**Background**

A state forestry department flies over controlled burns and wildfires to watch the fire line and carry instruments and firing aids. It needs a battery-electric heavy-lift hexacopter that a two-person crew can bring by trailer, set up in a clearing and fly several times a day.

**Goals**

- Carry a 6 kg payload.
- Hover for 45 minutes without payload, landing with a fifth of the charge left.
- Give total thrust of at least 1.7 times the heaviest take-off weight, and enough to come down level after losing one rotor.
- Open, fit a landing pad 2.7 m across. Packed for the road with its propellers on, fit a 1.7 m circle. One person makes the change without tools.

**Constraints**

- Take-off mass stays below 25 kg, the limit of the department's operating class.
- It uses the department's existing packs: 92 × 160 × 96 mm, 3.2 kg, 44.4 V, 16 Ah. They are changed in the field without tools.
- Payloads hang from four M4 screws, 120 mm apart across the aircraft and 140 mm apart fore and aft. They need 140 mm of clear height above the ground and draw up to 3.5 A at pack voltage.
- It stands on a 15° slope in any direction and survives a level landing at three times its weight.
- It works in smoke, dust and ash, in dry weather.
- Volume is 60 aircraft a year. Parts and assembly should cost no more than $9,000 each, without packs.
- The maker is a small machining and assembly shop. It cannot cut carbon-fibre sheet, and 60 aircraft a year will not pay for moulds or dies.

## Design

**What the burn asks of the airframe**

The mass budget is 15.8 kg ready to fly, or 21.8 kg with payload. Aluminium where others would use carbon sheet brings the aircraft, as drawn, nearer 17.3 kg, so I also check 23.3 kg. The landing gear is sized at the 25 kg limit.

Three load cases matter:

- Full thrust is 72 N on each arm.
- After a rotor fails, the opposite one is shut down too. The other four give 4 × 72 = 288 N against 245 N at 25 kg.
- A landing at three times the weight puts 25 × 9.81 × 3 / 4 = 184 N on each leg.

**How many packs**

One pack saves 3.2 kg, but hover power falls only with mass to the power 1.5, to about 1,080 W. Four fifths of 710 Wh then lasts about 32 minutes. Three packs with payload reach 25 kg even on the light budget. Two packs hold 1,421 Wh, and at 1,520 W four fifths of that lasts 45 minutes.

Inside the hub, packs 96 mm high would more than double its 45 mm gap. They stand side by side on an open tray instead, under two straps, and come out without opening the hub.

**Rotors driven directly**

Each arm has a 28 × 9.2 inch propeller on an 87 mm outrunner motor. The motors sit 865 mm from the centre, which leaves 154 mm between neighbouring discs and makes 2.44 m over the tips.

A loaded hover takes about 1.2 N·m at 2,800 rpm, or 1.3 N·m at 23.3 kg. The motor is rated at 1.4 N·m, so little more that its heat must be measured. Full thrust needs about 1.2 × 72 / 36 = 2.4 N·m against a 3 N·m peak, so no reducer is needed. At 100 rpm/V the peak takes 31 A, inside the 60 A speed controller's rating.

The bell turns on a 15 mm steel shaft in two 6802 bearings. A wave spring sets their preload while the outer rings are bonded.

**Getting 2.44 m into a trailer**

Rigid arms do not fit the 1.7 m circle: even with the blades turned across them they need 2 × √(865² + 355²) mm = 1.87 m. Arms that unplug would mean breaking six power connections at every move.

Arms that fold straight down lose as well. From the joint to the far side of the motor pod is 489 + 46 = 535 mm, and the arm is only 487 mm above the ground.

So the arms fold sideways through 90°, all the same way round. The blades are set across the arms for folding. Turned afterwards to lie along the rim, they stay within a circle of about 1.5 m.

**A joint that must not open in flight**

Thrust bends the joint with 72 N × 0.489 m = 35 N·m. The hinge pin is 25 mm to one side of the arm's axis. An eye bolt with a wing nut is 32 mm to the other side.

About 1.5 N·m on the nut, beyond the drag of its nylon lock, gives 1.5 kN in the bolt, and balance puts 1.9 kN on the hinge. The knuckles meet only on lands some 15 mm above and below the centre. The resulting 3.4 kN starts to open there at about 3.4 × 15² / 17 = 45 N·m. I count on 40, once trials show what preload a hand gives.

The nut has a nylon lock and sits in a 2 mm recess, so the bolt cannot swing out until the nut is well undone. The hinge runs in bronze bushes. Disc springs take up its end play and give friction, so a folded arm stays put up to about 30° of tilt.

**Arms and hub without carbon sheet**

Round 30 × 1 mm carbon tube comes cut and drilled from its seller. At the knuckle it carries 72 N × 0.435 m = 31 N·m, which is 49 MPa on its 639 mm³ section modulus. Square 32 mm stubs join the joints to the hub.

Tube joints on the arms are bonded or clamped, and each has a rivet. The two rivet holes in an arm tube lie in one plane, which sets the motor upright.

At the hub each arm brings 72 N × 0.651 m = 47 N·m. Two plates 47 mm apart take that as a couple of 1 kN through milled root blocks. The plates are 2 mm 6061, laser-cut. The walls, tray and controller plate carry little and are routed from phenolic laminate.

**Legs that stand on a slope**

With all the weight taken at arm height, vertical legs 124 mm out would tip at 14°. Splaying them 22.5° puts the skids 308 mm out, and the same sum gives 32°. The skids are 606 mm long, which gives about the same angle fore and aft.

The tray rails tie the legs together partway down. If the skids slide freely, the leg bends at the tray with 184 N × 73 mm = 13.4 N·m, or 50 MPa in a 20 × 1 mm carbon tube. Foam sleeves soften the landing.

**Making sixty a year**

Loaded fittings are milled from 6061 and anodised. Round motor parts are turned, and the base and bell are then milled. Covers, clamps, pack stops and lead grips are printed in PA12. None of these needs a mould.

One leg socket, one tee and one tray bracket each serve all four corners. To hold the cost down, the landing gear is fixed and has no actuators.

**Power and signals through a folding arm**

Two 14 AWG leads and a signal pair run in one 9 mm sleeve through each arm. Round-lipped liners in the knuckles guide it, and a clip in the hub holds it. The sleeve has 60 mm to spare in the tube, of which the fold takes 30.

A distribution board in the hub feeds each arm through its own fuse, and also two 5 V supplies and the fused payload outlet. The pack leads are gripped before they reach the board.

The flight controller stands on gel mounts. The satellite receiver's 4 mm mast swings at about 28 Hz (1.8 N/mm under 58 g), below the rotors' 40 to 65 Hz.

**Build and service order**

1. The tray, skids and legs are joined, then the hub floor is screwed on.
2. The board, controller, radios and arm roots follow.
3. The walls and top plate close the hub before any outer arm is hung.
4. Each outer arm arrives complete with its motor. It takes one hinge pin with its sleeve and springs, and one nut, and its plug is reached through the hatch under the cover.
5. Propellers, packs and the video link go on last.

**Check against the brief**

- Payload 6 kg: met. The rails carry about 115 N at full thrust: with the packs 70 × 1.9 / 3 = 44 MPa, where such carbon tube bears some 300.
- Hover 45 minutes: missed. It is only just reached at 15.8 kg, and the 17.3 kg drawn gives about 39 minutes, to be tested. As much of those 1.5 kg as the load sums allow must come off the milled fittings and hub plates, and how thin each of them may be has still to be worked out. For what is left, would the department accept a shorter hover, down to about 39 minutes?
- Thrust: 432 N is 1.9 times the weight at 23.3 kg, against 1.7. Met.
- Loss of a rotor: thrust is enough, but at 23.3 kg the four motors left need about 1.9 N·m each, above their 1.4 N·m rating, so the descent must be short; how long the windings bear it has to be worked out. Heading control is lost, since both neighbours of a stopped motor turn the same way. To be tested.
- Pad: 2.44 m of 2.7 m, met. Road circle: about 1.5 m with the blades turned along the rim, met once a holder, still to be added, keeps them there on the road. One person needs no tools.
- Take-off mass: 21.8 to 23.3 kg by estimate, against 25 kg. Not shown until weighed.
- Packs: the existing ones fit and are held by straps that open without tools. Met once the department has agreed to the larger plugs named below and its packs have them.
- 3.5 A supply: met by a 5 A socket. Payload fixings: 120 × 140 mm apart, but the screws lie level. Will the department's payloads take that, or must the bushes stand upright? Clear height is 179 mm under the rails and 157 mm under the video aerial. That is met for payloads reaching no more than 160 mm to starboard, because beyond that a receiver aerial dips to about 88 mm. For wider ones it must be moved.
- Slope: about 32° against 15°, met. Hard landing: by calculation 50 MPa in the leg, about 70 MPa in the aft tray rail (97 N at each end × 180 mm on 245 mm³) and about 94 MPa in the skid (184 N at the middle of the foam × 138 mm on 270 mm³), drop test to come. The skid's rivet hole sits there in tension and may triple that stress, so it must first be worked out or moved to the side.
- Smoke and ash: to be tested. The hub and pods are vented, and the bearings have only shields. If ash gets in, the vents need filters and the bearings need seals.
- Cost: not costed; it must be priced against the $9,000 before release. Stock tubes, shared fittings, fixed gear and the absence of moulds serve it.

Three electrical points remain. Full power draws 179 A. Two plugs rated at 90 A peak each would leave almost no margin, and an uneven split between the packs would overload one. The aircraft therefore has plugs for 150 A peak, so one may carry up to five sixths of the current. Will the department have its packs and chargers changed to match? Each motor feed has a 40 A fuse on the distribution board, which holds at the 29 A of full thrust. It must blow before the packs' own fuses and protection boards cut out, so that a short costs one rotor and not the whole supply. A bench short on the department's packs has to show that before release. Pulling both pack plugs is the only full isolation. Is that enough for the department, or must a main switch be added?

The model below doesn't have the lighter metal parts or the blade holder yet. I won't release it before the packs have their larger plugs and the fuses have passed the bench short, nor before it has been priced and the hover time is either reached or settled with the department.

design.py (build123d, millimetres) builds the pieces and their assembly, and ends with product, the parts list, where each made piece names the folder of its shop programs. Its other words: bodies: what moves as one, the first standing still; joins: how the copies of a body hold; joints: a tree, each at 0 in the pose drawn; stops: copies that meet at the end of a range; cables: drawn only; order: each copy with the way it comes from, and how far; show: about six seconds of the product at work; carries: the load of its use; yearly: how many are made in a year; spec: the ratings, loads, sizes and flows of such a product; drives: what moves each axis; tools: tool points with their payload; balances: it walks, flies, swims or balances. Part 1 of 3:

FILE: design.py
"""Heavy-lift forestry hexacopter with sideways folding arms. +x is the starboard arm, +y the nose."""
from math import asin, atan2, copysign, cos, degrees, hypot, pi, radians, sin, tan

from build123d import *


# ---------------------------------------------------------------- layout
ARMS = range(6)                      # anticlockwise from starboard
NOSE_ARMS, CLAMP_ARMS = (1, 2), (0, 1, 2, 3)
PLAIN_ARMS = [k for k in ARMS if k not in NOSE_ARMS]
MOTOR_R, Z_ARM = 865, 487
BLADE_ANGLES = (-6, -4, 10, 44, 76, 15)   # each propeller against its own arm
M3_CLEAR, M4_CLEAR, M5_CLEAR = 3.4, 4.5, 5.5
PITCH = {3: 0.5, 4: 0.7, 5: 0.8}
LEAD_IN, EDGE_BREAK, CLAMP_PLAY, PLUG_PRESS, DRILL_POINT = 0.5, 0.3, 0.1, 0.06, 140
BOND_GAP = 0.15                      # glue line on each side of a tube that is ground to 0.05
PRINT_PLAY = 0.4                     # on the diameter of a printed hole

# ---------------------------------------------------------------- hub
HUB_FLAT, HUB_CORNER, HUB_GAP, PLATE_T, HUB_EAR = 192, 214, 45, 2, 25
Z_FLOOR, Z_ROOF = Z_ARM - HUB_GAP / 2, Z_ARM + HUB_GAP / 2
Z_BELLY, Z_DECK = Z_FLOOR - PLATE_T, Z_ROOF + PLATE_T
HATCH_FLAT = 100
POST_R, POST_ANGLES, POST_D = 166, (30, 150, 210, 270, 330), 6
WALL_R, WALL_T, WALL_L = 185, 2, 157
TAB_X, TAB_W, TAB_H, TAB_PLAY, TAB_ROOT = 66, 12, PLATE_T - 0.2, 0.2, 1.2
VENT_PITCH, VENT_W, VENT_COLUMNS, VENT_ROW, VENT_LONG = 12, 8, 8, 15, 16
BUTTON_X, BUTTON_D, BUTTON_L = -60, 7, 15
PORT_W, PORT_H = 27, 17              # window for the pack leads, which get their plugs outside it
BLOCK_L, BLOCK_W, BLOCK_CHEEK, BLOCK_FRONT = 54, 48, 7, 5
BLOCK_HOLES = [(x, y) for x in (-6, -27, -48) for y in (-20.5, 20.5)]
BLOCK_WINDOW, BLOCK_THREAD = (38, 24), 7
COVER_FLAT, COVER_CORNER, COVER_SKIRT, COVER_TOP, COVER_H, COVER_T = 115, 60, 23, 69, 34, 2
COVER_SCREW_R, COVER_EAR, COVER_EAR_T = 122, 11, 2.5
PRESS_NUT_D, GROMMET_HOLE, GROMMET_BORE = 4.2, 8, 5
DECK_GROMMET = (-18, 144)
FLOOR_GROMMETS = [(92, 100), (92, -100), (-70, -100), (-88, -90)]
LOOM_D, LOOM_CLIP_X, LOOM_CLIP_Y, LOOM_CLIP_W, LOOM_CLIP_T = 9, 103, -11, 10, 1.3   # an arm's sleeved leads and their clip
OUTLET_AT, OUTLET_D, OUTLET_L = (-92, 48), 16, 10   # the payload's socket, GX16

# ---------------------------------------------------------------- arms
NOSE_L, STUB_L, STUB_W, STUB_WALL, STUB_R = 18, 91, 32, 1.5, 4
STUB_X = HUB_CORNER + NOSE_L + STUB_L / 2
SPIGOT_L, SPIGOT_W, DUCT_D = 30, STUB_W - 2 * (STUB_WALL + BOND_GAP), 25
RIVET_D, RIVET_HOLE, STUB_RIVET = 3, 3.1, 24
FOLD_X, FOLD_ANGLE = 376, 90         # parting face of the knuckles
KNUCKLE_L = FOLD_X - (STUB_X + STUB_L / 2)
COLLAR_W, COLLAR_L, KNUCKLE_BORE = 34, 12, 27.5
FLANGE_T, PIN_Y, FORK_GAP, FORK_PLAY = 12, 25, 16, 0.3
SOCKET_D, SOCKET_L, SOCKET_DEPTH, SOCKET_RIVET = 33, 54, 40, 31
LAND_W, FACE_RELIEF = 16, 0.5        # the knuckles meet above and below the duct only, so the latch draws the hinge tight too
PIN_D, PIN_L, PIN_SUNK, PIN_PLAY, EYE_R = 6, 32, 3, 0.03, 7   # the hinge's shoulder screw, and how far it stands in the upper ear
BUSH_D, BUSH_L, BUSH_FLANGE_D, BUSH_FLANGE_T, BUSH_PRESS, SLEEVE_BREAK = 8, 7, 12, 1, 0.03, 0.2
# Four disc springs DIN 2093 A 12.5 in series, pressed from 4 to 3.1, give 670 N. That takes up the fork's play and brakes the hinge
# with about 1.8 N m, so a folded arm stays where it is up to 30 degrees of tilt
DISC_D, DISC_BORE, DISC_STACK = 12.5, 6.2, 3.1
STOP_REACH, STOP_FACE, STOP_W = 13, 6, 7   # the finger that ends the fold, from the hinge
# The latch is an eye bolt that swings into a slotted ear. 1.5 N m on its wing nut draws 1.5 kN, which keeps the joint shut to 40 N m;
# full thrust brings 35. The nut has a nylon lock and stands in a recess that it leaves only after three turns
BOLT_Y, BOLT_D, BOLT_L, BOLT_THREAD, BOLT_EYE_D, BOLT_EYE_T = 32, 5, 30, 16, 12, 6   # DIN 444 M5 x 30
LATCH_H, LATCH_EAR, LATCH_PIN_L, LATCH_PLAY, LATCH_ANGLE = 22, 6.5, 16, 0.2, 90
NUT_D, NUT_L, WING_SPAN, WING_H, NUT_SUNK, NUT_TURNS = 10, 8, 26, 12, 2, 4
LINER_SEAT, LINER_DEPTH, LINER_BORE, LINER_LIP = 29, 8, 22, 2.5
TUBE_D, TUBE_WALL, TUBE_L = 30, 1, 420
TUBE_X = FOLD_X + SOCKET_L - SOCKET_DEPTH
CLAMP_X, CLAMP_L, CLAMP_R, CLAMP_EAR, CLAMP_EAR_H, CLAMP_SCREW_Y = 744, 30, 19.5, 29, 9, 24
CRADLE_W, CRADLE_DROP, CRADLE_CORNER, SLIT = 40, 46, 10, 1
HOLDER_L, HOLDER_W, HOLDER_LUG, TIE_X, TIE_W, TIE_T = 84, 14, 3, 31, 4.8, 1.2
LIGHT, LIGHT_SUNK = (48, 14, 18), 10

# ---------------------------------------------------------------- motor pod
POD_R, POD_TOP, POD_BOTTOM, POD_WALL, POD_ROOF, POD_CORNER = 46, 23, -17, 1.5, 2.5, 6.5
NECK_X, NECK_W, SLEEVE_X, SLEEVE_W = -54, 36, -100, 34
SLEEVE_EAR, SLEEVE_EAR_L, SLEEVE_EAR_H, SLEEVE_BLEND = 26, 28, 5, 5.2
SLEEVE_SCREWS = [(x, y) for x in (-94, -78) for y in (-22, 22)]
SLEEVE_SLIT_X, NECK_BLEND_R = -65, 19
NECK_WALL, NECK_CEILING = 4, 10  # the room is lower under the blend
GUARD_D, GUARD_DEPTH, GUARD_T = 24, 8, 1   # a closed cup in the roof, round the turning shaft screw
LID_SLOT_Y, LID_SLOT_W = 23, 4
POD_VENT_R, POD_VENT_D, LID_SCREW_R, LID_BOSS, LID_T, LID_THREAD = 31, 20, 42, 3.5, 1.2, 6
ESC, ESC_X, ESC_SCREW = (66, 34, 14), 3, 24

# ---------------------------------------------------------------- motor, heights from the pod's top
MOTOR_D, FOOT_PCD, FOOT_THREAD = 87, 40, 9   # foot: four M4 on 40
PILOT_D, PILOT_H, PILOT_RECESS = 30, 1, 1.2
BEARING_BORE, BEARING_D, BEARING_W, INNER_RING_D, OUTER_RING_D = 15, 24, 5, 17.9, 21.5   # 6802
BEARING_SEAT, JOURNAL_D = BEARING_D + 0.02, BEARING_BORE - 0.01   # outer rings bonded, inner rings slid on and clamped
BASE_RIM, BASE_FLOOR, BASE_RIM_T, BASE_TUBE_D, BASE_H = 5, 2, 1.8, 29, 19
NOTCH_R, NOTCH_W, NOTCH_H, NOTCH_CORNER = 40.5, 15, 2.5, 3.2   # six vents in the base's rim
SEAT_D, SEAT_SHOULDER_D, SEAT_T, SPOKE_W = 50, 54, 2, 8
BEARING_Z = (-PILOT_H, 12.5)
SPACER_L = BEARING_Z[1] - BEARING_Z[0] - BEARING_W
PRELOAD_L = 1.5                      # a wave spring parts the outer rings with 60 N while their retaining compound sets
STACK_Z, STACK_H, STATOR_D, SLOTS, POLES, AIR_GAP, COIL_END = 7, 10, 80.2, 36, 42, 0.4, 2.5
COIL_R = 34
RING_Z, RING_BORE = 6, 84.6
BELL_LIP_Z, BELL_Z, BELL_RIM_Z, BELL_CROWN_Z, BELL_TOP, BELL_BOSS_D = 17, 19, 23.5, 26.5, 30, 30
BELL_ROOM_D, BELL_ROOM_Z, BELL_POCKET_Z, BELL_RIBS, BELL_RIB_W = 81.6, 21, 23, 8, 2.5
SHAFT_HEAD_D, SHAFT_HEAD_H, SHAFT_PRESS, SHAFT_SHORT, SHAFT_THREAD, RETAINER_T = 17, 2, 0.04, 0.6, 10, 3
SHAFT_BORE, SHAFT_BORE_Z = 7, 14
PROP_PCD, PROP_BORE, PROP_PILOT_H, PROP_HUB_T, PROP_PLATE_D, PROP_PLATE_T = 23, 10, 4, 8, 31, 3   # seat: four M3 on 23
# Blade of a 28 x 9.2 propeller: radius, leading edge y and z, trailing edge y and z, thickness, camber, fullness
BLADE = [(14, 15, 4, -15, 4, 7.6, 0, 5), (28, 15, 4, -15, 4, 7.6, 0, 5), (44, 15, 4.5, -16, 3, 7.4, 0, 4),
         (62, 16, 6, -22, -3, 7, 1, 2.8), (82, 18, 7, -33, -11, 6.5, 2.5, 2.2), (105, 20, 7.5, -41, -13, 6, 3, 2),
         (130, 21, 8, -44, -11, 5.5, 3, 2), (165, 22, 8, -43, -7, 5, 3, 2), (205, 22, 8.5, -37, -2.5, 4.2, 2.6, 2),
         (250, 21, 9, -29, 1.5, 3.4, 2.2, 2), (295, 19, 9.5, -21, 4.5, 2.6, 1.6, 2), (325, 16, 10, -15, 6.5, 2, 1.2, 2),
         (344, 12, 10, -10, 7.5, 1.6, 0.8, 2), (352, 8, 10, -6, 8.5, 1.3, 0.4, 2), (355.5, 4, 9.5, -2, 9, 1, 0.1, 2)]

# ---------------------------------------------------------------- landing gear and tray
LEG_X, LEG_Y, SPLAY, LEG_D, LEG_WALL = 124, 70, 22.5, 20, 1
SKID_L, FOAM_D, FOAM_L, FOAM_BORE = 606, 38, 190, 19
Z_SKID = FOAM_D / 2
LEG_REACH = (Z_BELLY - Z_SKID) / cos(radians(SPLAY))      # belly to skid axis, along the leg
SKID_X = LEG_X + LEG_REACH * sin(radians(SPLAY))
BOSS_D, LUG_W, LUG_X, LUG_L, PINCH_X = 24, 12.8, 21.5, 12, 17
SAW_D, SAW_X = 63, 33                # the saw that slits the leg clamps, and where it stops
FITTING_W, GRIP_L = 26, 30
FOOT_L, FOOT_DROP, SOCKET_SHOULDER, SOCKET_FLOOR, SOCKET_THREAD = 30, 15, 17, 19, 9.2
SOCKET_HOLES = [(u, v) for u in (-9, 9) for v in (-8.5, 8.5)]
TEE_FLOOR = FITTING_W / 2 + 1
LEG_L = LEG_REACH - SOCKET_FLOOR - TEE_FLOOR
TRAY_L, TRAY_W, TRAY_T, Z_TRAY = 410, 326, 2.5, 197
RAIL_W, RAIL_WALL, TONGUE_L, BRACKET_L = 15, 1, 30, 28
TRAY_SCREW_X = (182, 198)
PAYLOAD_X, PAYLOAD_BUSH = 60, (7, 4.3, RAIL_W + 1)   # four M4 carry the payload, in bushes that keep them from crushing the rails
TRAY_DOWN = (Z_BELLY - Z_TRAY + TRAY_T) / cos(radians(SPLAY))
BRACKET_X = LEG_X + TRAY_DOWN * sin(radians(SPLAY))
PACK, PACK_X, PACK_Y = (92, 160, 96), 50, -8
PAD, PACK_PLAY = (84, 30, 2), 0.5
Z_PACK = Z_TRAY + PAD[2]
CHOCK_H, CHOCK_T, CHOCK_FOOT, CHOCK_SCREW, CHOCK_FINGER = 14, 3, 14, 10, 20
CHOCK_Y = PACK[1] / 2 + 2 * PACK_PLAY
STRAP_Y, STRAP_W, STRAP_T, STRAP_SLOT = 48, 20, 1, (4, 25)
STRAP_X = PACK_X + PACK[0] / 2
LINK, LINK_AT = (62, 34, 75), (-76, -121)
# The receiver's two dipoles lie square to their legs and to each other
AERIAL_D, AERIAL_L, AERIAL_OFF, AERIAL_DOWN, CLIP_L, CLIP_WALL = 8, 110, 17, 360, 13, 2.5
WHIP_D, WHIP_L, WHIP_AT, VIDEO_AERIAL_L = 10, 82, (0, 158), 40   # a quarter wave at 915 MHz, with the bottom plate as its ground plane
SMA_D, SMA_PITCH, SMA_L = 6.35, 0.706, 7   # 1/4-36

# ---------------------------------------------------------------- avionics
MAST_Y, MAST_L, MAST_SUNK = 163, 117, 13
MAST_D = 4                           # with the puck it swings at 28 Hz, well under the rotors' 40 to 65 Hz
MAST_FLAT_X, MAST_FLAT_L = 1, 10     # a flat at each end gives the compass its heading
MAST_FOOT_R, MAST_FOOT_W, MAST_FOOT_T, MAST_BOSS_D, MAST_BOSS_H, MAST_SET_Z = 15, 9, 3, 12, 16, 9
PUCK_HOLES, PUCK_SEAT_T, PUCK_THREAD = [(-11, 0), (11, 0)], 2.5, 5
PUCK_D, PUCK_H, PUCK_SEAT_D, PUCK_SEAT_H, PUCK_SUNK = 64, 15, 34, 14, 10
Z_MAST = Z_DECK + MAST_BOSS_H - MAST_SUNK
Z_PUCK_SEAT = Z_MAST + MAST_L - PUCK_SUNK
Z_PUCK = Z_PUCK_SEAT + PUCK_SEAT_H
STACK_HOLES = [(x, y) for x in (-30, 30) for y in (-30, 30)]
BOARD_FLAT, BOARD_T, BOARD_SPACER, BOARD_HOLE, STACK_POST, DAMPER_H = 66, 2, 5, 3.2, 20, 12
DAMPER_THREAD = 4                    # on its four gel mounts the controller swings at 28 Hz upright and 14 Hz sideways
Z_BOARD = Z_FLOOR + BOARD_SPACER
Z_PARTS = Z_BOARD + BOARD_T
Z_SHELF = Z_PARTS + STACK_POST + DAMPER_H
SHELF, PILOT_UNIT = (76, 104, 2.5), (44, 94, 17)
PILOT_HOLES = [(x, y) for x in (-16, 16) for y in (-40, 40)]
VOLTS, MOTOR_AMPS, PAYLOAD_AMPS = 44.4, 29, 3.5   # 12S packs; what one speed controller draws at full thrust; what a payload may draw
XT60, XT60_PITCH, XT60_PINS = (15.5, 8.2), 7.2, 8   # width and height; contacts; pins behind the mouth
WIRE_HOLE, XT60_HOLE = 5, 2.7        # 8 AWG leads; XT60PW pins
PLUS_PADS, MINUS_PADS = [(-6, -29), (6, -29)], [(-6, -41), (6, -41)]
POWER_SOCKETS, LIGHT_SOCKETS, LINK_SOCKET = [(48, 22), (-48, 22)], [(48, -22), (-48, -22)], (-36, -40)
PAYLOAD_SOCKET = (-38, 12)
FUSE_D, FUSE_L, FUSE_R = 10.3, 38, 34   # each motor's fuse lies on the board, behind the arm's socket
RADIO, RADIO_AT, RECEIVER, RECEIVER_AT = (57, 30, 13), (0, 118), (46, 26, 10), (-28, -118)
LEAD_D, LEAD_SQUEEZED, LEAD_PITCH, LEAD_Z = 6, 5.5, 8, 31   # the pack leads where they are gripped
LEAD_GRIP, GRIP_Y, GRIP_SCREW_X = (46, 12, 38), -88, 19
MT60_R, MT60_WALL, MT60_L, PLUG_TIE_X = 4.2, 3.9, 25, -8   # phase plug: circle of its contacts, case, mated length
MT60_Z = POD_BOTTOM + ESC[2] + MT60_R / 2 + MT60_WALL   # it lies on the speed controller
AS150, AS150_PITCH = (34, 16, 30), 18
AS150_AT = [(-36.5, -220, 388), (18, -128, 278)]

BASE = (Align.CENTER, Align.CENTER, Align.MIN)
HANG = (Align.CENTER, Align.CENTER, Align.MAX)


def polar(r, angles):
    return [(r * cos(radians(a)), r * sin(radians(a))) for a in angles]


DIAGONALS, SQUARE, FLATS = (45, 135, 225, 315), (0, 90, 180, 270), range(30, 360, 60)
FOOT_HOLES, LID_HOLES, PROP_HOLES = polar(FOOT_PCD / 2, DIAGONALS), polar(LID_SCREW_R, DIAGONALS), polar(PROP_PCD / 2, DIAGONALS)
POSTS, COVER_HOLES, MAST_HOLES = polar(POST_R, POST_ANGLES), polar(COVER_SCREW_R, FLATS), polar(MAST_FOOT_R, SQUARE)
GRIP_HOLES = [(s * GRIP_SCREW_X, GRIP_Y) for s in (-1, 1)]
ESC_HOLES = [(ESC_X + s * ESC_SCREW, 0) for s in (-1, 1)]
PRESS_NUTS = COVER_HOLES + [(x, MAST_Y + y) for x, y in MAST_HOLES]
LEG_SCREWS = [(s * LEG_X + u, t * LEG_Y + v) for s in (1, -1) for t in (1, -1) for u, v in SOCKET_HOLES]
TRAY_HOLES = [(s * x, t * LEG_Y) for s in (1, -1) for t in (1, -1) for x in TRAY_SCREW_X]
CHOCK_HOLES = [(s * PACK_X, PACK_Y + t * (CHOCK_Y + CHOCK_SCREW)) for t in (1, -1) for s in (1, -1)]
LOOM_HOLES = polar(hypot(LOOM_CLIP_X, LOOM_CLIP_Y), [60 * k + degrees(atan2(LOOM_CLIP_Y, LOOM_CLIP_X)) for k in ARMS])


def pilot_depth(d, thread):
    """How deep the tap drill goes under a blind thread."""
    return thread + 3 * PITCH[d] + 0.5


def tapped(d, thread):
    """A blind tapped hole, down from the current locations."""
    Cylinder(d / 2, thread, align=HANG, mode=Mode.SUBTRACT)
    Cylinder((d - PITCH[d]) / 2, pilot_depth(d, thread), align=HANG, mode=Mode.SUBTRACT)


def rim(part, axis, at, radius):
    """The round edges of that radius that lie at that place along the axis."""
    edges = part.edges().filter_by(GeomType.CIRCLE).filter_by_position(axis, at - 0.01, at + 0.01)
    return [e for e in edges if abs(e.radius - radius) < 0.01]


def hexagon(flat, corner=0, turn=0):
    with BuildSketch() as s:
        RegularPolygon(flat, 6, major_radius=False, rotation=turn)
        if corner:
            fillet(s.vertices(), corner)
    return s.sketch


def turned(points):
    """Half section (radius, z) of a round piece."""
    with BuildSketch(Plane.XZ) as s:
        Polygon(*points, align=None)
    return s.sketch


def ring(outside, bore, length):
    with BuildPart() as p:
        Cylinder(outside / 2, length, align=BASE)
        Hole(bore / 2)
    return p.part


# ================================================================ hub
def hub_plate():
    with BuildSketch() as s:
        RegularPolygon(HUB_FLAT, 6, major_radius=False)
        RegularPolygon(HUB_CORNER, 6, major_radius=False, rotation=30, mode=Mode.INTERSECT)
        with PolarLocations(HUB_CORNER - BLOCK_L / 2, 6):
            Rectangle(BLOCK_L, 2 * HUB_EAR)
        fillet([v for v in s.vertices() if Vector(v).length < HUB_CORNER], 4)
        fillet([v for v in s.vertices() if Vector(v).length > HUB_CORNER], 2.5)
        with PolarLocations(HUB_CORNER, 6), Locations(*BLOCK_HOLES):
            Circle(M3_CLEAR / 2, mode=Mode.SUBTRACT)
        with Locations(*POSTS):
            Circle(M3_CLEAR / 2, mode=Mode.SUBTRACT)
        with PolarLocations(WALL_R + WALL_T / 2, 6, 30), Locations((0, -TAB_X), (0, TAB_X)):
            SlotCenterToCenter(TAB_W + 2 * TAB_ROOT, WALL_T + TAB_PLAY, rotation=90, mode=Mode.SUBTRACT)
    return s.sketch


def make_top_plate():
    with BuildPart() as p:
        extrude(hub_plate(), PLATE_T, dir=(0, 0, 1))
        extrude(hexagon(HATCH_FLAT, 20), PLATE_T, mode=Mode.SUBTRACT)
        with Locations(*PRESS_NUTS):
            Hole(PRESS_NUT_D / 2)
        with Locations(DECK_GROMMET):
            Hole(GROMMET_HOLE / 2)
    return p.part


def make_bottom_plate():
    with BuildPart() as p:
        extrude(hub_plate(), PLATE_T, dir=(0, 0, 1))
        with Locations(*STACK_HOLES, *GRIP_HOLES):
            Hole(M3_CLEAR / 2)
        with Locations(*LEG_SCREWS):
            Hole(M4_CLEAR / 2)
        with Locations(*FLOOR_GROMMETS):
            Hole(GROMMET_HOLE / 2)
        with Locations(*LOOM_HOLES):
            Hole(PRESS_NUT_D / 2)
        with Locations(OUTLET_AT):
            Hole(OUTLET_D / 2 + 0.15)
        with Locations(WHIP_AT):
            Hole(SMA_D / 2 + 0.15)
    return p.part


VENT_X = [(i - (VENT_COLUMNS - 1) / 2) * VENT_PITCH for i in range(VENT_COLUMNS)]


def vented_wall(long_vents):
    with BuildSketch() as s:
        Rectangle(WALL_L, HUB_GAP)
        with GridLocations(2 * TAB_X, 0, 2, 1):
            Rectangle(TAB_W, HUB_GAP + 2 * TAB_H)
        fillet([v for v in s.vertices() if abs(v.Y) < HUB_GAP / 2 + 0.1 and abs(v.X) < WALL_L / 2 - 1], TAB_ROOT)
        with GridLocations(VENT_PITCH, 2 * VENT_ROW, VENT_COLUMNS, 2):
            RectangleRounded(VENT_W, VENT_W, 1.5, mode=Mode.SUBTRACT)
        with Locations(*[(x, 0) for x in long_vents]):
            RectangleRounded(VENT_W, VENT_LONG, 1.5, mode=Mode.SUBTRACT)
    return s.sketch


def make_side_wall():
    with BuildPart() as p:
        extrude(vented_wall(VENT_X), WALL_T, dir=(0, 0, 1))
    return p.part


def make_button_wall():
    with BuildPart() as p:
        extrude(vented_wall(VENT_X), WALL_T, dir=(0, 0, 1))
        with Locations((BUTTON_X, 0)):
            Hole(BUTTON_D / 2 + 0.1)
    return p.part


def make_rear_wall():
    with BuildPart() as p:
        extrude(vented_wall([x for x in VENT_X if abs(x) > PORT_W]), WALL_T, dir=(0, 0, 1))
        with BuildSketch():
            RectangleRounded(PORT_W, PORT_H, 4)
        extrude(amount=WALL_T, mode=Mode.SUBTRACT)
    return p.part


def square(width, radius, x):
    """A rounded square across the arm at x."""
    with BuildSketch(Plane.YZ.offset(x)) as s:
        RectangleRounded(width, width, radius)
    return s.sketch


def make_root_block():
    """Origin: the middle of its outer face. Two cheeks between the plates carry a nose and the stub's spigot."""
    with BuildPart() as p:
        with BuildSketch():
            with Locations((-BLOCK_L / 2, 0)):
                RectangleRounded(BLOCK_L, BLOCK_W, 1.5)
            with Locations((-BLOCK_FRONT - BLOCK_L / 2, 0)):
                RectangleRounded(BLOCK_L, BLOCK_W - 2 * BLOCK_CHEEK, 6.5, mode=Mode.SUBTRACT)
        extrude(amount=HUB_GAP / 2, both=True)
        extrude(square(STUB_W, STUB_R, 0), NOSE_L)
        extrude(square(SPIGOT_W, STUB_R - STUB_WALL, NOSE_L), SPIGOT_L)
        chamfer(p.faces().sort_by(Axis.X)[-1].edges(), LEAD_IN)
        with BuildSketch(Plane.XZ):
            with Locations((-(BLOCK_L + BLOCK_FRONT + 1) / 2, 0)):
                RectangleRounded(*BLOCK_WINDOW, 6)
        extrude(amount=BLOCK_W / 2, both=True, mode=Mode.SUBTRACT)
        with Locations(Plane.YZ):
            Hole(DUCT_D / 2)
        for side in (0, 180):
            with Locations(Rot(side, 0, 0) * Pos(0, 0, HUB_GAP / 2)), Locations(*BLOCK_HOLES):
                tapped(3, BLOCK_THREAD)
        with Locations((NOSE_L + STUB_RIVET, 0, 0)):
            Cylinder(RIVET_HOLE / 2, STUB_W, align=HANG, mode=Mode.SUBTRACT)
    return p.part


def dome(inset):
    """The cover's body, less a wall of that thickness."""
    foot = COVER_FLAT + COVER_SKIRT * (COVER_FLAT - COVER_TOP) / (COVER_H - COVER_SKIRT)
    with BuildPart() as p:
        loft([Pos(0, 0, -inset) * hexagon(foot), Pos(0, 0, COVER_H - inset) * hexagon(COVER_TOP)], ruled=True)
        extrude(hexagon(COVER_FLAT - inset, COVER_CORNER - inset), COVER_H + 1, mode=Mode.INTERSECT)
    return p.part


def make_cover():
    with BuildPart() as p:
        add(dome(0))
        with BuildSketch():
            with PolarLocations(COVER_SCREW_R - COVER_EAR / 2, 6, FLATS[0]):
                SlotCenterToCenter(COVER_EAR, COVER_EAR)
        extrude(amount=COVER_EAR_T)
        add(dome(COVER_T), mode=Mode.SUBTRACT)
        with Locations(*COVER_HOLES):
            Hole((M3_CLEAR + PRINT_PLAY) / 2)
    return p.part


def make_controller_plate():
    with BuildPart() as p:
        with BuildSketch():
            RectangleRounded(*SHELF[:2], 8)
            RectangleRounded(24, 56, 6, mode=Mode.SUBTRACT)
        extrude(amount=SHELF[2])
        with Locations(*STACK_HOLES, *PILOT_HOLES):
            Hole(M3_CLEAR / 2)
    return p.part


def make_distribution_board():
    with BuildPart() as p:
        extrude(hexagon(BOARD_FLAT, turn=30), BOARD_T)
        with Locations(*STACK_HOLES):
            Hole(BOARD_HOLE / 2)
        with Locations(*PLUS_PADS, *MINUS_PADS):
            Hole(WIRE_HOLE / 2)
        with PolarLocations(BOARD_FLAT - XT60_PINS, 6), GridLocations(0, XT60_PITCH, 1, 2):
            Hole(XT60_HOLE / 2)
    return p.part


def lead_grip(keep):
    """Squeezes the four pack leads, each in its own groove, so that a pull on a plug doesn't reach the board."""
    with BuildPart() as p:
        with BuildSketch(Plane.XZ):
            Rectangle(LEAD_GRIP[0], LEAD_GRIP[2], align=(Align.CENTER, Align.MIN))
            with Locations((0, LEAD_Z)), GridLocations(LEAD_PITCH, 0, 4, 1):
                Circle(LEAD_SQUEEZED / 2, mode=Mode.SUBTRACT)
            RectangleRounded(3.5 * LEAD_PITCH, 2 * (LEAD_Z - 10), 5, mode=Mode.SUBTRACT)
        extrude(amount=LEAD_GRIP[1] / 2, both=True)
        with GridLocations(2 * GRIP_SCREW_X, 0, 2, 1):
            Hole(M3_CLEAR / 2)
        split(bisect_by=Plane.XY.offset(LEAD_Z), keep=keep)
    return p.part


def make_lead_saddle():
    return lead_grip(Keep.BOTTOM)


def make_lead_cap():
    return lead_grip(Keep.TOP)


def make_mast_foot():
    with BuildPart() as p:
        with BuildSketch() as cross:
            for turn in (0, 90):
                SlotCenterToCenter(2 * MAST_FOOT_R, MAST_FOOT_W, rotation=turn)
            fillet([v for v in cross.vertices() if Vector(v).length < MAST_FOOT_W], 4.5)
        extrude(amount=MAST_FOOT_T)
        Cylinder(MAST_BOSS_D / 2, MAST_BOSS_H, align=BASE)
        chamfer(rim(p.part, Axis.Z, MAST_BOSS_H, MAST_BOSS_D / 2), LEAD_IN)
        with Locations((0, 0, MAST_BOSS_H)):
            Hole((MAST_D + 0.1) / 2, MAST_SUNK)
        with Locations(*MAST_HOLES):
            Hole(M3_CLEAR / 2)
        with BuildSketch(Plane.YZ):
            with Locations((0, MAST_SET_Z)):
                Circle(3 / 2)        # M3 set screw
        extrude(amount=MAST_BOSS_D, mode=Mode.SUBTRACT)
    return p.part


def make_mast():
    with BuildPart() as p:
        Cylinder(MAST_D / 2, MAST_L, align=BASE)
        with Locations((MAST_FLAT_X + MAST_D / 2, 0, 0), (MAST_FLAT_X + MAST_D / 2, 0, MAST_L)):
            Box(MAST_D, MAST_D, 2 * MAST_FLAT_L, mode=Mode.SUBTRACT)
    return p.part


def make_puck_seat():
    with BuildPart() as p:
        revolve(turned([(0, 0), (5, 0), (6, 6), (PUCK_SEAT_D / 2, PUCK_SEAT_H - 2), (PUCK_SEAT_D / 2, PUCK_SEAT_H), (0, PUCK_SEAT_H)]), Axis.Z)
        with BuildSketch():
            Circle((MAST_D + PRINT_PLAY) / 2)
            with Locations((MAST_FLAT_X + 0.1 + MAST_D / 2, 0)):
                Rectangle(MAST_D, 2 * MAST_D, mode=Mode.SUBTRACT)
        extrude(amount=PUCK_SUNK, mode=Mode.SUBTRACT)
        with Locations(Rot(180, 0, 0)), Locations(*PUCK_HOLES):
            CounterBoreHole(M3_CLEAR / 2, 3.1, PUCK_SEAT_H - PUCK_SEAT_T)
    return p.part


# ================================================================ folding arm
def make_stub_tube():
    with BuildPart() as p:
        extrude(square(STUB_W, STUB_R, 0), STUB_L / 2, both=True)
        extrude(square(STUB_W - 2 * STUB_WALL, STUB_R - STUB_WALL, 0), STUB_L / 2, both=True, mode=Mode.SUBTRACT)
        with GridLocations(STUB_L - 2 * STUB_RIVET, 0, 2, 1):
            Cylinder(RIVET_HOLE / 2, STUB_W, align=HANG, mode=Mode.SUBTRACT)
    return p.part


HINGE, PIVOT = (FACE_RELIEF + FLANGE_T / 2, -PIN_Y), (-COLLAR_L / 2, BOLT_Y)
FLANGE_X, LUG_T = FACE_RELIEF + FLANGE_T, FORK_GAP - 2 * BUSH_FLANGE_T
KNUCKLE_RIVET_X, STOP_PAD_X = -KNUCKLE_L - STUB_RIVET, HINGE[0] + STOP_REACH + 1
PIN_Z = FORK_GAP / 2 + PIN_SUNK - PIN_L                    # under the head of the hinge pin
LATCH_PIN_Z = LATCH_H / 2 + LATCH_PLAY                     # under the head of the latch pin
EYE_SLOT, EYE_SLOT_Y = BOLT_EYE_T + LATCH_PLAY, BOLT_Y - BOLT_EYE_D / 2 - 1
NUT_X, NUT_SEAT = FLANGE_X - NUT_SUNK, NUT_D + 2 * LATCH_PLAY
HINGE_SLEEVE = (BUSH_D, PIN_D + PIN_PLAY, -FORK_GAP / 2 - PIN_Z - DISC_STACK)


def liner_seat(side):
    """In the parting face of a knuckle that lies on that side of it."""
    with Locations(Rot(0, 90 * side, 0)):
        Cylinder(LINER_SEAT / 2, LINER_DEPTH, align=BASE, mode=Mode.SUBTRACT)
        Cone(LINER_SEAT / 2 + EDGE_BREAK, LINER_SEAT / 2, EDGE_BREAK, align=BASE, mode=Mode.SUBTRACT)


def make_inner_knuckle():
    """Origin: the middle of the parting face. Hinge lug with the fold's stop on one side, the eye bolt's fork on the other."""
    half = COLLAR_W / 2
    stop, tip = HINGE[0] + PIN_Y - half, -PIN_Y - STOP_REACH
    with BuildPart() as p:
        with Locations((PIVOT[0], 0, 0)):
            Box(COLLAR_L, COLLAR_W, COLLAR_W)
        with BuildSketch():          # fork for the eye bolt
            with Locations((PIVOT[0], BOLT_Y / 2)):
                SlotCenterToCenter(BOLT_Y, COLLAR_L, rotation=90)
        extrude(amount=LATCH_H / 2, both=True)
        with Locations((PIVOT[0], EYE_SLOT_Y + COLLAR_L, 0)):
            Box(2 * COLLAR_L, 2 * COLLAR_L, EYE_SLOT, mode=Mode.SUBTRACT)
        extrude(square(STUB_W, STUB_R, 0), -KNUCKLE_L)
        extrude(square(SPIGOT_W, STUB_R - STUB_WALL, -KNUCKLE_L), -SPIGOT_L)
        chamfer(p.faces().sort_by(Axis.X)[0].edges(), LEAD_IN)
        with BuildSketch():          # hinge lug
            Polygon((-COLLAR_L, -half), (-COLLAR_L, -PIN_Y + 3), (stop - STOP_W, tip), (stop, tip), (stop, tip + STOP_FACE),
                    (HINGE[0] + EYE_R, -PIN_Y), (HINGE[0], -PIN_Y + EYE_R), (0, -PIN_Y + EYE_R), (0, -half), align=None)
            with Locations(HINGE):
                Circle(EYE_R)
        extrude(amount=LUG_T / 2, both=True)
        with Locations(Plane.YZ):
            Hole(DUCT_D / 2)
            Cylinder(KNUCKLE_BORE / 2, KNUCKLE_L - 3, align=HANG, mode=Mode.SUBTRACT)
        liner_seat(-1)
        with Locations(HINGE):
            Hole(BUSH_D / 2)
        chamfer(rim(p.part, Axis.Z, LUG_T / 2, BUSH_D / 2) + rim(p.part, Axis.Z, -LUG_T / 2, BUSH_D / 2), EDGE_BREAK)
        with Locations((*PIVOT, LATCH_PIN_Z)):
            CounterBoreHole(4 / 2, (BOLT_D + PIN_PLAY) / 2, LATCH_PIN_L)    # M4 below the shoulder
        chamfer(rim(p.part, Axis.Z, LATCH_H / 2, (BOLT_D + PIN_PLAY) / 2), EDGE_BREAK)
        with Locations((KNUCKLE_RIVET_X, 0, 0)):
            Cylinder(RIVET_HOLE / 2, STUB_W, align=HANG, mode=Mode.SUBTRACT)
    return p.part


def make_outer_knuckle():
    """Origin: the middle of the parting face. A flange with the hinge's fork and the eye bolt's slotted ear, and the socket for the arm tube."""
    half, seat = COLLAR_W / 2, TUBE_D / 2 + BOND_GAP
    with BuildPart() as p:
        with BuildSketch():
            Polygon((FLANGE_X, -PIN_Y), (FLANGE_X, half), (FACE_RELIEF, half), (0, LAND_W / 2), (0, -LAND_W / 2), (FACE_RELIEF, -half), (FACE_RELIEF, -PIN_Y), align=None)
            with Locations(HINGE):
                Circle(FLANGE_T / 2)
        extrude(amount=half, both=True)
        with Locations((0, -COLLAR_W, -FORK_PLAY / 2)):
            Box(2 * COLLAR_W, COLLAR_W, FORK_GAP + FORK_PLAY, mode=Mode.SUBTRACT)
        with BuildSketch():          # ear for the eye bolt
            with Locations((HINGE[0], 0)):
                RectangleRounded(FLANGE_T, BOLT_Y + LATCH_EAR, 2, align=(Align.CENTER, Align.MIN))
        extrude(amount=LATCH_H / 2, both=True)
        with Locations((HINGE[0], BOLT_Y - BOLT_D / 2 + FLANGE_T, 0)):
            Box(2 * FLANGE_T, 2 * FLANGE_T, M5_CLEAR, mode=Mode.SUBTRACT)
        with BuildSketch(Plane.YZ.offset(NUT_X)):
            with Locations((BOLT_Y, 0)):
                Circle(NUT_SEAT / 2)
        extrude(amount=NUT_SUNK, mode=Mode.SUBTRACT)
        with BuildSketch(Plane.YZ.offset(FLANGE_X)):
            Circle(SOCKET_D / 2)
        extrude(amount=SOCKET_L - FLANGE_X)
        with BuildSketch(Plane.YZ.offset(FLANGE_X)):    # pad that meets the fold's stop
            Polygon((-half, LUG_T / 2), (-half, -LUG_T / 2), *polar(SOCKET_D / 2 - 0.1, (235, 125)), align=None)
        extrude(amount=STOP_PAD_X - FLANGE_X)
        with Locations(Plane.YZ.offset(SOCKET_L)):
            CounterBoreHole(KNUCKLE_BORE / 2, seat, SOCKET_DEPTH)
        chamfer(rim(p.part, Axis.X, SOCKET_L, seat) + rim(p.part, Axis.X, SOCKET_L, SOCKET_D / 2), LEAD_IN)
        liner_seat(1)
        with Locations(Pos(*HINGE, -half) * Rot(180, 0, 0)):
            CounterBoreHole(5 / 2, (PIN_D + PIN_PLAY) / 2, half + FORK_GAP / 2 + PIN_SUNK)    # M5 above the shoulder
            Cylinder((BUSH_D + PIN_PLAY) / 2, half, align=HANG, mode=Mode.SUBTRACT)
        chamfer(rim(p.part, Axis.Z, -half, (BUSH_D + PIN_PLAY) / 2), EDGE_BREAK)
        with Locations((SOCKET_RIVET, 0, 0)):
            Cylinder(RIVET_HOLE / 2, SOCKET_D, align=BASE, mode=Mode.SUBTRACT)
    return p.part


def make_hinge_sleeve():
    """Slides in the lower ear, and passes the force of the disc springs on to the lug's bushes."""
    with BuildPart() as p:
        add(ring(*HINGE_SLEEVE))
        chamfer(rim(p.part, Axis.Z, HINGE_SLEEVE[2], BUSH_D / 2), SLEEVE_BREAK)
    return p.part


def make_duct_liner():
    """A round lip for the leads to slide over when the arm folds."""
    with BuildPart() as p:
        add(ring(LINER_SEAT - PRINT_PLAY, LINER_BORE, LINER_DEPTH - 1))
        fillet(p.edges().filter_by(GeomType.CIRCLE).sort_by(SortBy.RADIUS)[:2], LINER_LIP)
    return p.part


TUBE_RIVET_X = FOLD_X + SOCKET_RIVET - TUBE_X


def make_arm_tube():
    """The two rivet holes lie in one plane, and so set the motor's axis upright."""
    with BuildPart() as p:
        with BuildSketch(Plane.YZ):
            Circle(TUBE_D / 2)
            Circle(TUBE_D / 2 - TUBE_WALL, mode=Mode.SUBTRACT)
        extrude(amount=TUBE_L)
        for x, align in ((TUBE_RIVET_X, BASE), (TUBE_L - TUBE_RIVET_X, HANG)):
            with Locations((x, 0, 0)):
                Cylinder(RIVET_HOLE / 2, TUBE_D, align=align, mode=Mode.SUBTRACT)
    return p.part


def clamp_half():
    with BuildSketch(Plane.YZ) as s:
        Circle(CLAMP_R)
        RectangleRounded(2 * CLAMP_EAR, 2 * CLAMP_EAR_H, 2)
        Circle(TUBE_D / 2, mode=Mode.SUBTRACT)
        with Locations((0, SLIT / 2)):
            Rectangle(2 * CLAMP_EAR, CLAMP_R, align=(Align.CENTER, Align.MIN), mode=Mode.INTERSECT)
    return s.sketch


CLAMP_HOLES = [(0, -CLAMP_SCREW_Y), (0, CLAMP_SCREW_Y)]
CLAMP_HEAD_Z = CLAMP_EAR_H - 3.5


def make_clamp_cap():
    with BuildPart() as p:
        extrude(clamp_half(), CLAMP_L / 2, both=True)
        with Locations((0, 0, CLAMP_EAR_H)), Locations(*CLAMP_HOLES):
            CounterBoreHole(M3_CLEAR / 2, 3.1, CLAMP_EAR_H - CLAMP_HEAD_Z)
    return p.part


def make_clamp_cradle():
    """Lower half of the clamp, with an open bay under the arm for an accessory."""
    with BuildPart() as p:
        extrude(Rot(180, 0, 0) * clamp_half(), CLAMP_L / 2, both=True)
        with BuildSketch(Plane.YZ):
            with Locations((0, -(CRADLE_DROP + SLIT / 2) / 2)):
                RectangleRounded(CRADLE_W, CRADLE_DROP - SLIT / 2, CRADLE_CORNER)
            with Locations((0, -(CRADLE_DROP - 4 + CLAMP_R) / 2)):
                RectangleRounded(CRADLE_W - 8, CRADLE_DROP - 4 - CLAMP_R, CRADLE_CORNER - 4, mode=Mode.SUBTRACT)
            Circle(TUBE_D / 2, mode=Mode.SUBTRACT)
        extrude(amount=CLAMP_L / 2, both=True)
        with Locations(*CLAMP_HOLES):
            Hole(M3_CLEAR / 2)
    return p.part


def tie_path():
    """What a cable tie runs round: the stub tube with the light holder on its +y side and its lug on top."""
    h, out = STUB_W / 2, STUB_W / 2 + HOLDER_W
    with BuildSketch() as s:
        Polygon((-h, -h), (out, -h), (out, h + HOLDER_LUG), (-h, h + HOLDER_LUG), align=None)
        fillet(s.vertices(), 3)
    return s.sketch


def make_light_holder():
    h = STUB_W / 2
    with BuildPart() as p:
        with Locations((0, h + HOLDER_W / 2, 0)):
            Box(HOLDER_L, HOLDER_W, STUB_W)
        fillet(p.edges().filter_by(Axis.X).group_by(Axis.Y)[-1], 3)
        for x in (-TIE_X, TIE_X):    # lugs over the tube, under the ties
            with BuildSketch(Plane.YZ.offset(x)):
                add(tie_path())
                with Locations((-h / 2, 0)):
                    Rectangle(STUB_W + h, STUB_W, mode=Mode.SUBTRACT)
            extrude(amount=TIE_W + 2, both=True)
        with Locations((0, h + HOLDER_W, 0)):
            Box(LIGHT[0] + 0.4, 2 * LIGHT_SUNK, LIGHT[2] + 0.4, mode=Mode.SUBTRACT)
    return p.part


# ================================================================ motor pod
def pod_plan(inset=0):
    """A circle drawn out to the flat neck."""
    r, corner = POD_R - inset, Vector(NECK_X + inset, NECK_W / 2 - inset / 2)
    side = (corner.length ** 2 - r ** 2) ** 0.5
    touch = (corner * r ** 2 + Vector(corner.Y, -corner.X) * r * side) / corner.length ** 2
    with BuildSketch() as s:
        with BuildLine():
            ThreePointArc((touch.X, -touch.Y), (r, 0), touch)
            Polyline(touch, corner, (corner.X, -corner.Y), (touch.X, -touch.Y))
        make_face()
    return s.sketch


TUBE_SEAT_X = TUBE_X + TUBE_L - MOTOR_R
POD_RIVET_X = TUBE_SEAT_X - TUBE_RIVET_X


def make_motor_pod():
    """Origin: where the motor's axis crosses the arm's. Open below, with a slit sleeve that clamps the tube and a rivet that clocks it."""
    with BuildPart() as p:
        with BuildSketch(Plane.YZ.offset(NECK_X)) as sleeve:
            Circle(SOCKET_D / 2)
            Rectangle(2 * SLEEVE_EAR, 2 * SLEEVE_EAR_H)
            fillet([v for v in sleeve.vertices() if abs(v.X) < SLEEVE_EAR - 1], SLEEVE_BLEND)
        extrude(amount=SLEEVE_X - NECK_X)
        with BuildSketch():          # a waist between the ears and the neck
            with Locations((SLEEVE_X, 0)):
                Rectangle(NECK_X - SLEEVE_X, 2 * SLEEVE_EAR + 1, align=(Align.MIN, Align.CENTER))
            runout = SLEEVE_BLEND - (SLEEVE_BLEND ** 2 - (SLEEVE_BLEND - (NECK_W - SLEEVE_W) / 2) ** 2) ** 0.5
            waist = SLEEVE_X + SLEEVE_EAR_L, NECK_X + runout
            with Locations((sum(waist) / 2, 0)), GridLocations(0, SLEEVE_W + SLEEVE_EAR, 1, 2):
                RectangleRounded(waist[1] - waist[0], SLEEVE_EAR, SLEEVE_BLEND, mode=Mode.SUBTRACT)
        extrude(amount=POD_TOP, both=True, mode=Mode.INTERSECT)
        extrude(Pos(0, 0, POD_BOTTOM) * pod_plan(), POD_TOP - POD_BOTTOM, dir=(0, 0, 1))
        with BuildSketch():          # the neck's shoulders blend into the sleeve
            Polygon((NECK_X, NECK_BLEND_R), (NECK_X + POD_R - NECK_BLEND_R, POD_R), (NECK_X - 1, POD_R), (NECK_X - 1, NECK_BLEND_R), align=None)
        revolve(axis=Axis.X, revolution_arc=180, mode=Mode.SUBTRACT)
        for ceiling in (NECK_CEILING, POD_TOP - POD_ROOF):
            with BuildSketch(Plane.XY.offset(POD_BOTTOM)):
                add(pod_plan(POD_WALL))
                if ceiling > NECK_CEILING:
                    Circle(POD_R - POD_WALL, mode=Mode.INTERSECT)
                with Locations(*LID_HOLES):
                    Circle(LID_BOSS, mode=Mode.SUBTRACT)
                with Locations((NECK_X, 0)):
                    Rectangle(2 * NECK_WALL, 2 * POD_R, mode=Mode.SUBTRACT)
                offset(amount=-POD_CORNER)
                offset(amount=POD_CORNER)
            extrude(amount=ceiling - POD_BOTTOM, dir=(0, 0, 1), mode=Mode.SUBTRACT)
        with Locations((0, 0, POD_TOP)):
            Cylinder(GUARD_D / 2, GUARD_DEPTH + GUARD_T, align=HANG)
        with Locations((POD_RIVET_X, 0, 0)):
            Cylinder(RIVET_HOLE / 2, SOCKET_D, align=HANG, mode=Mode.SUBTRACT)
        with Locations(Pos(SLEEVE_X, 0, 0) * Rot(0, -90, 0)):
            CounterBoreHole(DUCT_D / 2, (TUBE_D + CLAMP_PLAY) / 2, TUBE_SEAT_X - SLEEVE_X, NECK_X - SLEEVE_X + 12)
        chamfer(rim(p.part, Axis.X, SLEEVE_X, (TUBE_D + CLAMP_PLAY) / 2), LEAD_IN)
        with Locations((SLEEVE_X, 0, 0)):
            Box(2 * (SLEEVE_SLIT_X - SLEEVE_X), 2 * POD_R, SLIT, mode=Mode.SUBTRACT)
        with Locations(*SLEEVE_SCREWS):
            Hole(3 / 2)              # M3 in the lower ears
            Cylinder(M3_CLEAR / 2, POD_TOP, align=BASE, mode=Mode.SUBTRACT)
        with Locations((0, 0, POD_TOP)):
            CounterBoreHole(OUTER_RING_D / 2, PILOT_D / 2, PILOT_RECESS, GUARD_DEPTH)
            with Locations(*FOOT_HOLES):
                Hole(M4_CLEAR / 2)
            with PolarLocations(POD_VENT_R, 4):
                Hole(POD_VENT_D / 2, POD_ROOF)
        with Locations(Pos(0, 0, POD_BOTTOM) * Rot(180, 0, 0)), Locations(*LID_HOLES):
            tapped(3, LID_THREAD)
    return p.part


def make_pod_lid():
    with BuildPart() as p:
        extrude(pod_plan(), LID_T, dir=(0, 0, 1))
        with Locations(*LID_HOLES, *ESC_HOLES):
            Hole(M3_CLEAR / 2)
        with BuildSketch():          # air for the controller and the windings
            with GridLocations(0, 2 * LID_SLOT_Y, 1, 2):
                SlotOverall(40, LID_SLOT_W)
            with GridLocations(0, 2 * (LID_SLOT_Y + 2 * LID_SLOT_W), 1, 2):
                SlotOverall(30, LID_SLOT_W)
        extrude(amount=LID_T, mode=Mode.SUBTRACT)
    return p.part


# ================================================================ motor
def sectors(inner, outer, count, web, corner, z, turn=0):
    """A ring, parted by webs into pockets with round corners."""
    with BuildSketch(Plane.XY.offset(z)) as s:
        Circle(outer)
        Circle(inner, mode=Mode.SUBTRACT)
        with PolarLocations(outer, count, turn):
            Rectangle(2 * outer - inner, web, mode=Mode.SUBTRACT)
        fillet([v for v in s.vertices() if turn == 0 or abs(v.Y) > 0.01], corner)
    return s.sketch


LIP_Z = BEARING_Z[1] + BEARING_W

BASE_OUTSIDE = [(PILOT_D / 2 - 0.35, -PILOT_H), (PILOT_D / 2 - 0.05, -PILOT_H + 0.3), (PILOT_D / 2 - 0.05, 0), (MOTOR_D / 2 - LEAD_IN, 0), (MOTOR_D / 2, LEAD_IN),
                (MOTOR_D / 2, BASE_RIM), (SEAT_SHOULDER_D / 2, BASE_RIM), (SEAT_SHOULDER_D / 2, STACK_Z), (SEAT_D / 2 - 0.03, STACK_Z),
                (SEAT_D / 2 - 0.03, STACK_Z + STACK_H - LEAD_IN), (SEAT_D / 2 - 0.03 - LEAD_IN, STACK_Z + STACK_H), (BASE_TUBE_D / 2, STACK_Z + STACK_H), (BASE_TUBE_D / 2, BASE_H)]
BASE_INSIDE = [(OUTER_RING_D / 2, BASE_H), (OUTER_RING_D / 2, LIP_Z), (BEARING_SEAT / 2, LIP_Z), (BEARING_SEAT / 2, -PILOT_H + 0.3), (BEARING_SEAT / 2 + 0.3, -PILOT_H)]


def make_motor_base():
    """Both bearings go into one bore from below, up to the lip that takes the thrust; the pod's roof shuts them in."""
    with BuildPart() as p:
        revolve(turned(BASE_OUTSIDE + BASE_INSIDE), Axis.Z)
        with BuildSketch(Plane.XY.offset(BASE_FLOOR)):    # room for the coil ends
            Circle(MOTOR_D / 2 - BASE_RIM_T)
            Circle(SEAT_SHOULDER_D / 2, mode=Mode.SUBTRACT)
        extrude(amount=BASE_RIM, mode=Mode.SUBTRACT)
        extrude(sectors(COIL_R - 5, COIL_R + 5.5, 4, 12, 3.5, 0, DIAGONALS[0]), BASE_FLOOR, dir=(0, 0, 1), mode=Mode.SUBTRACT)
        extrude(sectors(BASE_TUBE_D / 2 + 0.5, SEAT_D / 2 - SEAT_T, 4, SPOKE_W, 3.2, BASE_FLOOR, DIAGONALS[0]), BASE_H, dir=(0, 0, 1), mode=Mode.SUBTRACT)
        with BuildSketch():
            with PolarLocations(NOTCH_R + NOTCH_W / 2, len(FLATS), FLATS[0]):
                RectangleRounded(NOTCH_W, NOTCH_W, NOTCH_CORNER)
        extrude(amount=NOTCH_H, mode=Mode.SUBTRACT)
        with Locations(Rot(180, 0, 0)), Locations(*FOOT_HOLES):
            tapped(4, FOOT_THREAD)
    return p.part


BELL_OUTSIDE = [(RING_BORE / 2 - 0.33, BELL_LIP_Z), (RING_BORE / 2 - 0.03, BELL_LIP_Z + 0.3), (RING_BORE / 2 - 0.03, BELL_Z), (MOTOR_D / 2, BELL_Z), (MOTOR_D / 2, BELL_RIM_Z),
                (MOTOR_D / 2 - 1.5, BELL_RIM_Z + 1.2), (BELL_BOSS_D / 2 + 2, BELL_CROWN_Z), (BELL_BOSS_D / 2, BELL_CROWN_Z), (BELL_BOSS_D / 2, BELL_TOP)]
BELL_INSIDE = [(SHAFT_HEAD_D / 2 + 0.1, BELL_TOP), (SHAFT_HEAD_D / 2 + 0.1, BELL_TOP - SHAFT_HEAD_H - 0.1), (BEARING_BORE / 2 + 0.3, BELL_TOP - SHAFT_HEAD_H - 0.1),
               (BEARING_BORE / 2, BELL_TOP - SHAFT_HEAD_H - 0.4), (BEARING_BORE / 2, BELL_LIP_Z)]


def make_motor_bell():
    """With its shaft and magnet ring it is balanced to G2.5, by epoxy putty between the ribs."""
    with BuildPart() as p:
        revolve(turned(BELL_OUTSIDE + BELL_INSIDE), Axis.Z)
        with BuildSketch(Plane.XY.offset(BELL_ROOM_Z)):
            Circle(BELL_ROOM_D / 2)
            Circle(INNER_RING_D / 2, mode=Mode.SUBTRACT)
        extrude(amount=-BELL_ROOM_Z, mode=Mode.SUBTRACT)
        Cylinder(INNER_RING_D, LIP_Z, align=BASE, mode=Mode.SUBTRACT)    # the hub stands on the upper inner ring
        extrude(sectors(BELL_BOSS_D / 2 + 2, BELL_ROOM_D / 2 - 0.8, BELL_RIBS, BELL_RIB_W, 3.5, BELL_ROOM_Z), BELL_POCKET_Z - BELL_ROOM_Z, dir=(0, 0, 1), mode=Mode.SUBTRACT)
        with Locations(*PROP_HOLES):
            Hole(3 / 2)              # M3
    return p.part


SHAFT_END, SHAFT_NECK = BEARING_Z[0] + SHAFT_SHORT, BELL_TOP - SHAFT_HEAD_H - 0.1
SHAFT_OUTSIDE = [(JOURNAL_D / 2 - LEAD_IN, SHAFT_END), (JOURNAL_D / 2, SHAFT_END + LEAD_IN), (JOURNAL_D / 2, LIP_Z), ((BEARING_BORE + SHAFT_PRESS) / 2, LIP_Z + 0.3),
                 ((BEARING_BORE + SHAFT_PRESS) / 2, SHAFT_NECK), (SHAFT_HEAD_D / 2, SHAFT_NECK), (SHAFT_HEAD_D / 2, SHAFT_NECK + SHAFT_HEAD_H),
                 (PROP_BORE / 2 - 0.05, SHAFT_NECK + SHAFT_HEAD_H), (PROP_BORE / 2 - 0.05, BELL_TOP + PROP_PILOT_H - LEAD_IN), (PROP_BORE / 2 - 0.05 - LEAD_IN, BELL_TOP + PROP_PILOT_H)]


def make_motor_shaft():
    """Its head carries the bell's thrust and its pilot centres the propeller."""
    with BuildPart() as p:
        revolve(turned(SHAFT_OUTSIDE + [(0, SHAFT_OUTSIDE[-1][1]), (0, SHAFT_END)]), Axis.Z)
        Hole((5 - PITCH[5]) / 2)
        with Locations((0, 0, SHAFT_BORE_Z)):
            Cylinder(SHAFT_BORE / 2, BELL_TOP, align=BASE, mode=Mode.SUBTRACT)
            Cone(0, SHAFT_BORE / 2, SHAFT_BORE / 2 / tan(radians(DRILL_POINT / 2)), align=HANG, mode=Mode.SUBTRACT)
        with Locations((0, 0, SHAFT_END)):
            Cylinder(5 / 2, SHAFT_THREAD, align=BASE, mode=Mode.SUBTRACT)    # M5
    return p.part


INNER_SPACER, OUTER_SPACER = (INNER_RING_D, BEARING_BORE + 0.1, SPACER_L), (BEARING_D - 0.1, OUTER_RING_D, SPACER_L - PRELOAD_L)
RETAINER = (INNER_RING_D, M5_CLEAR, RETAINER_T)


def make_inner_spacer():
    return ring(*INNER_SPACER)


def make_outer_spacer():
    return ring(*OUTER_SPACER)


def make_shaft_retainer():
    return ring(*RETAINER)


PROP_PLATE_BORE = 4


def make_propeller_plate():
    with BuildPart() as p:
        Cylinder(PROP_PLATE_D / 2, PROP_PLATE_T, align=BASE)
        chamfer(rim(p.part, Axis.Z, PROP_PLATE_T, PROP_PLATE_D / 2), LEAD_IN)
        Hole(PROP_PLATE_BORE / 2)
        with Locations(*PROP_HOLES):
            Hole(M3_CLEAR / 2)
    return p.part


# ================================================================ landing gear; the leg lies along z, +x is outboard
def level(u, w):
    """A point given level and plumb, in the leaning leg's x and z."""
    a = radians(SPLAY)
    return u * cos(a) + w * sin(a), w * cos(a) - u * sin(a)


def leg_collar(z):
    with BuildSketch(Plane.XY.offset(z)) as s:
        Circle(BOSS_D / 2)
        Rectangle(LUG_X, LUG_W, align=(Align.MIN, Align.CENTER))
        fillet([v for v in s.vertices() if 0 < v.X < BOSS_D / 2], 5.5)
    return s.sketch


def pinch(z_screw, z_saw):
    """Saw cut and screw hole of a leg clamp."""
    with Locations(Pos(SAW_X, 0, z_saw) * Rot(90, 0, 0)):
        Cylinder(SAW_D / 2, SLIT, mode=Mode.SUBTRACT)
    with Locations(Pos(PINCH_X, 0, z_screw) * Rot(90, 0, 0)):
        Hole(M4_CLEAR / 2)


LEG_SEAT, SKID_SEAT = LEG_D + CLAMP_PLAY, LEG_D + 2 * BOND_GAP
SOCKET_MOUTH, TEE_MOUTH = -SOCKET_FLOOR - GRIP_L, TEE_FLOOR + GRIP_L
SOCKET_PINCH, TEE_PINCH = SOCKET_MOUTH + LUG_L / 2, TEE_MOUTH - LUG_L / 2


def make_leg_socket():
    """Origin: where the leg's axis meets the bottom plate."""
    outer = level(FOOT_L / 2, 0)
    with BuildPart() as p:
        with BuildSketch(Plane.XZ) as side:
            Polygon(level(-FOOT_L / 2, 0), level(-FOOT_L / 2, -FOOT_DROP), (-outer[0], -SOCKET_SHOULDER), (LUG_X, -SOCKET_SHOULDER), (outer[0], -SOCKET_SHOULDER + 6), outer, align=None)
            fillet(side.vertices().sort_by_distance((outer[0], -SOCKET_SHOULDER + 6))[0], 5.5)
        extrude(amount=FITTING_W / 2, both=True)
        extrude(leg_collar(SOCKET_MOUTH), -SOCKET_SHOULDER - SOCKET_MOUTH, dir=(0, 0, 1))
        with Locations((0, 0, SOCKET_MOUTH)):
            Cylinder(LEG_SEAT / 2, GRIP_L, align=BASE, mode=Mode.SUBTRACT)
        chamfer(rim(p.part, Axis.Z, SOCKET_MOUTH, LEG_SEAT / 2), LEAD_IN)
        pinch(SOCKET_PINCH, SOCKET_MOUTH + 4)
        with Locations(Rot(0, SPLAY, 0)), Locations(*SOCKET_HOLES):
            tapped(4, SOCKET_THREAD)
    return p.part


def make_skid_tee():
    """Origin: where the leg's axis meets the skid's."""
    r = FITTING_W / 2
    with BuildPart() as p:
        with BuildSketch(Plane.XZ):
            Circle(r)
            Polygon((-r, 0), *polar(r, [-31]), (LUG_X, r - 2), (LUG_X, r), (-r, r), align=None)
        extrude(amount=r, both=True)
        extrude(leg_collar(r), TEE_MOUTH - r, dir=(0, 0, 1))
        with Locations((0, 0, TEE_MOUTH)):
            Hole(LEG_SEAT / 2, GRIP_L)
        with Locations(Rot(90, 0, 0)):
            Hole(SKID_SEAT / 2)
        Cylinder(RIVET_HOLE / 2, FITTING_W, align=HANG, mode=Mode.SUBTRACT)
        chamfer(rim(p.part, Axis.Z, TEE_MOUTH, LEG_SEAT / 2) + [e for y in (-r, r) for e in rim(p.part, Axis.Y, y, SKID_SEAT / 2)], LEAD_IN)
        pinch(TEE_PINCH, TEE_MOUTH - 4)
    return p.part


TONGUE_HOLES = [(x - BRACKET_X, 0) for x in TRAY_SCREW_X]
TONGUE_TOP = -(RAIL_W - LUG_W) / 2
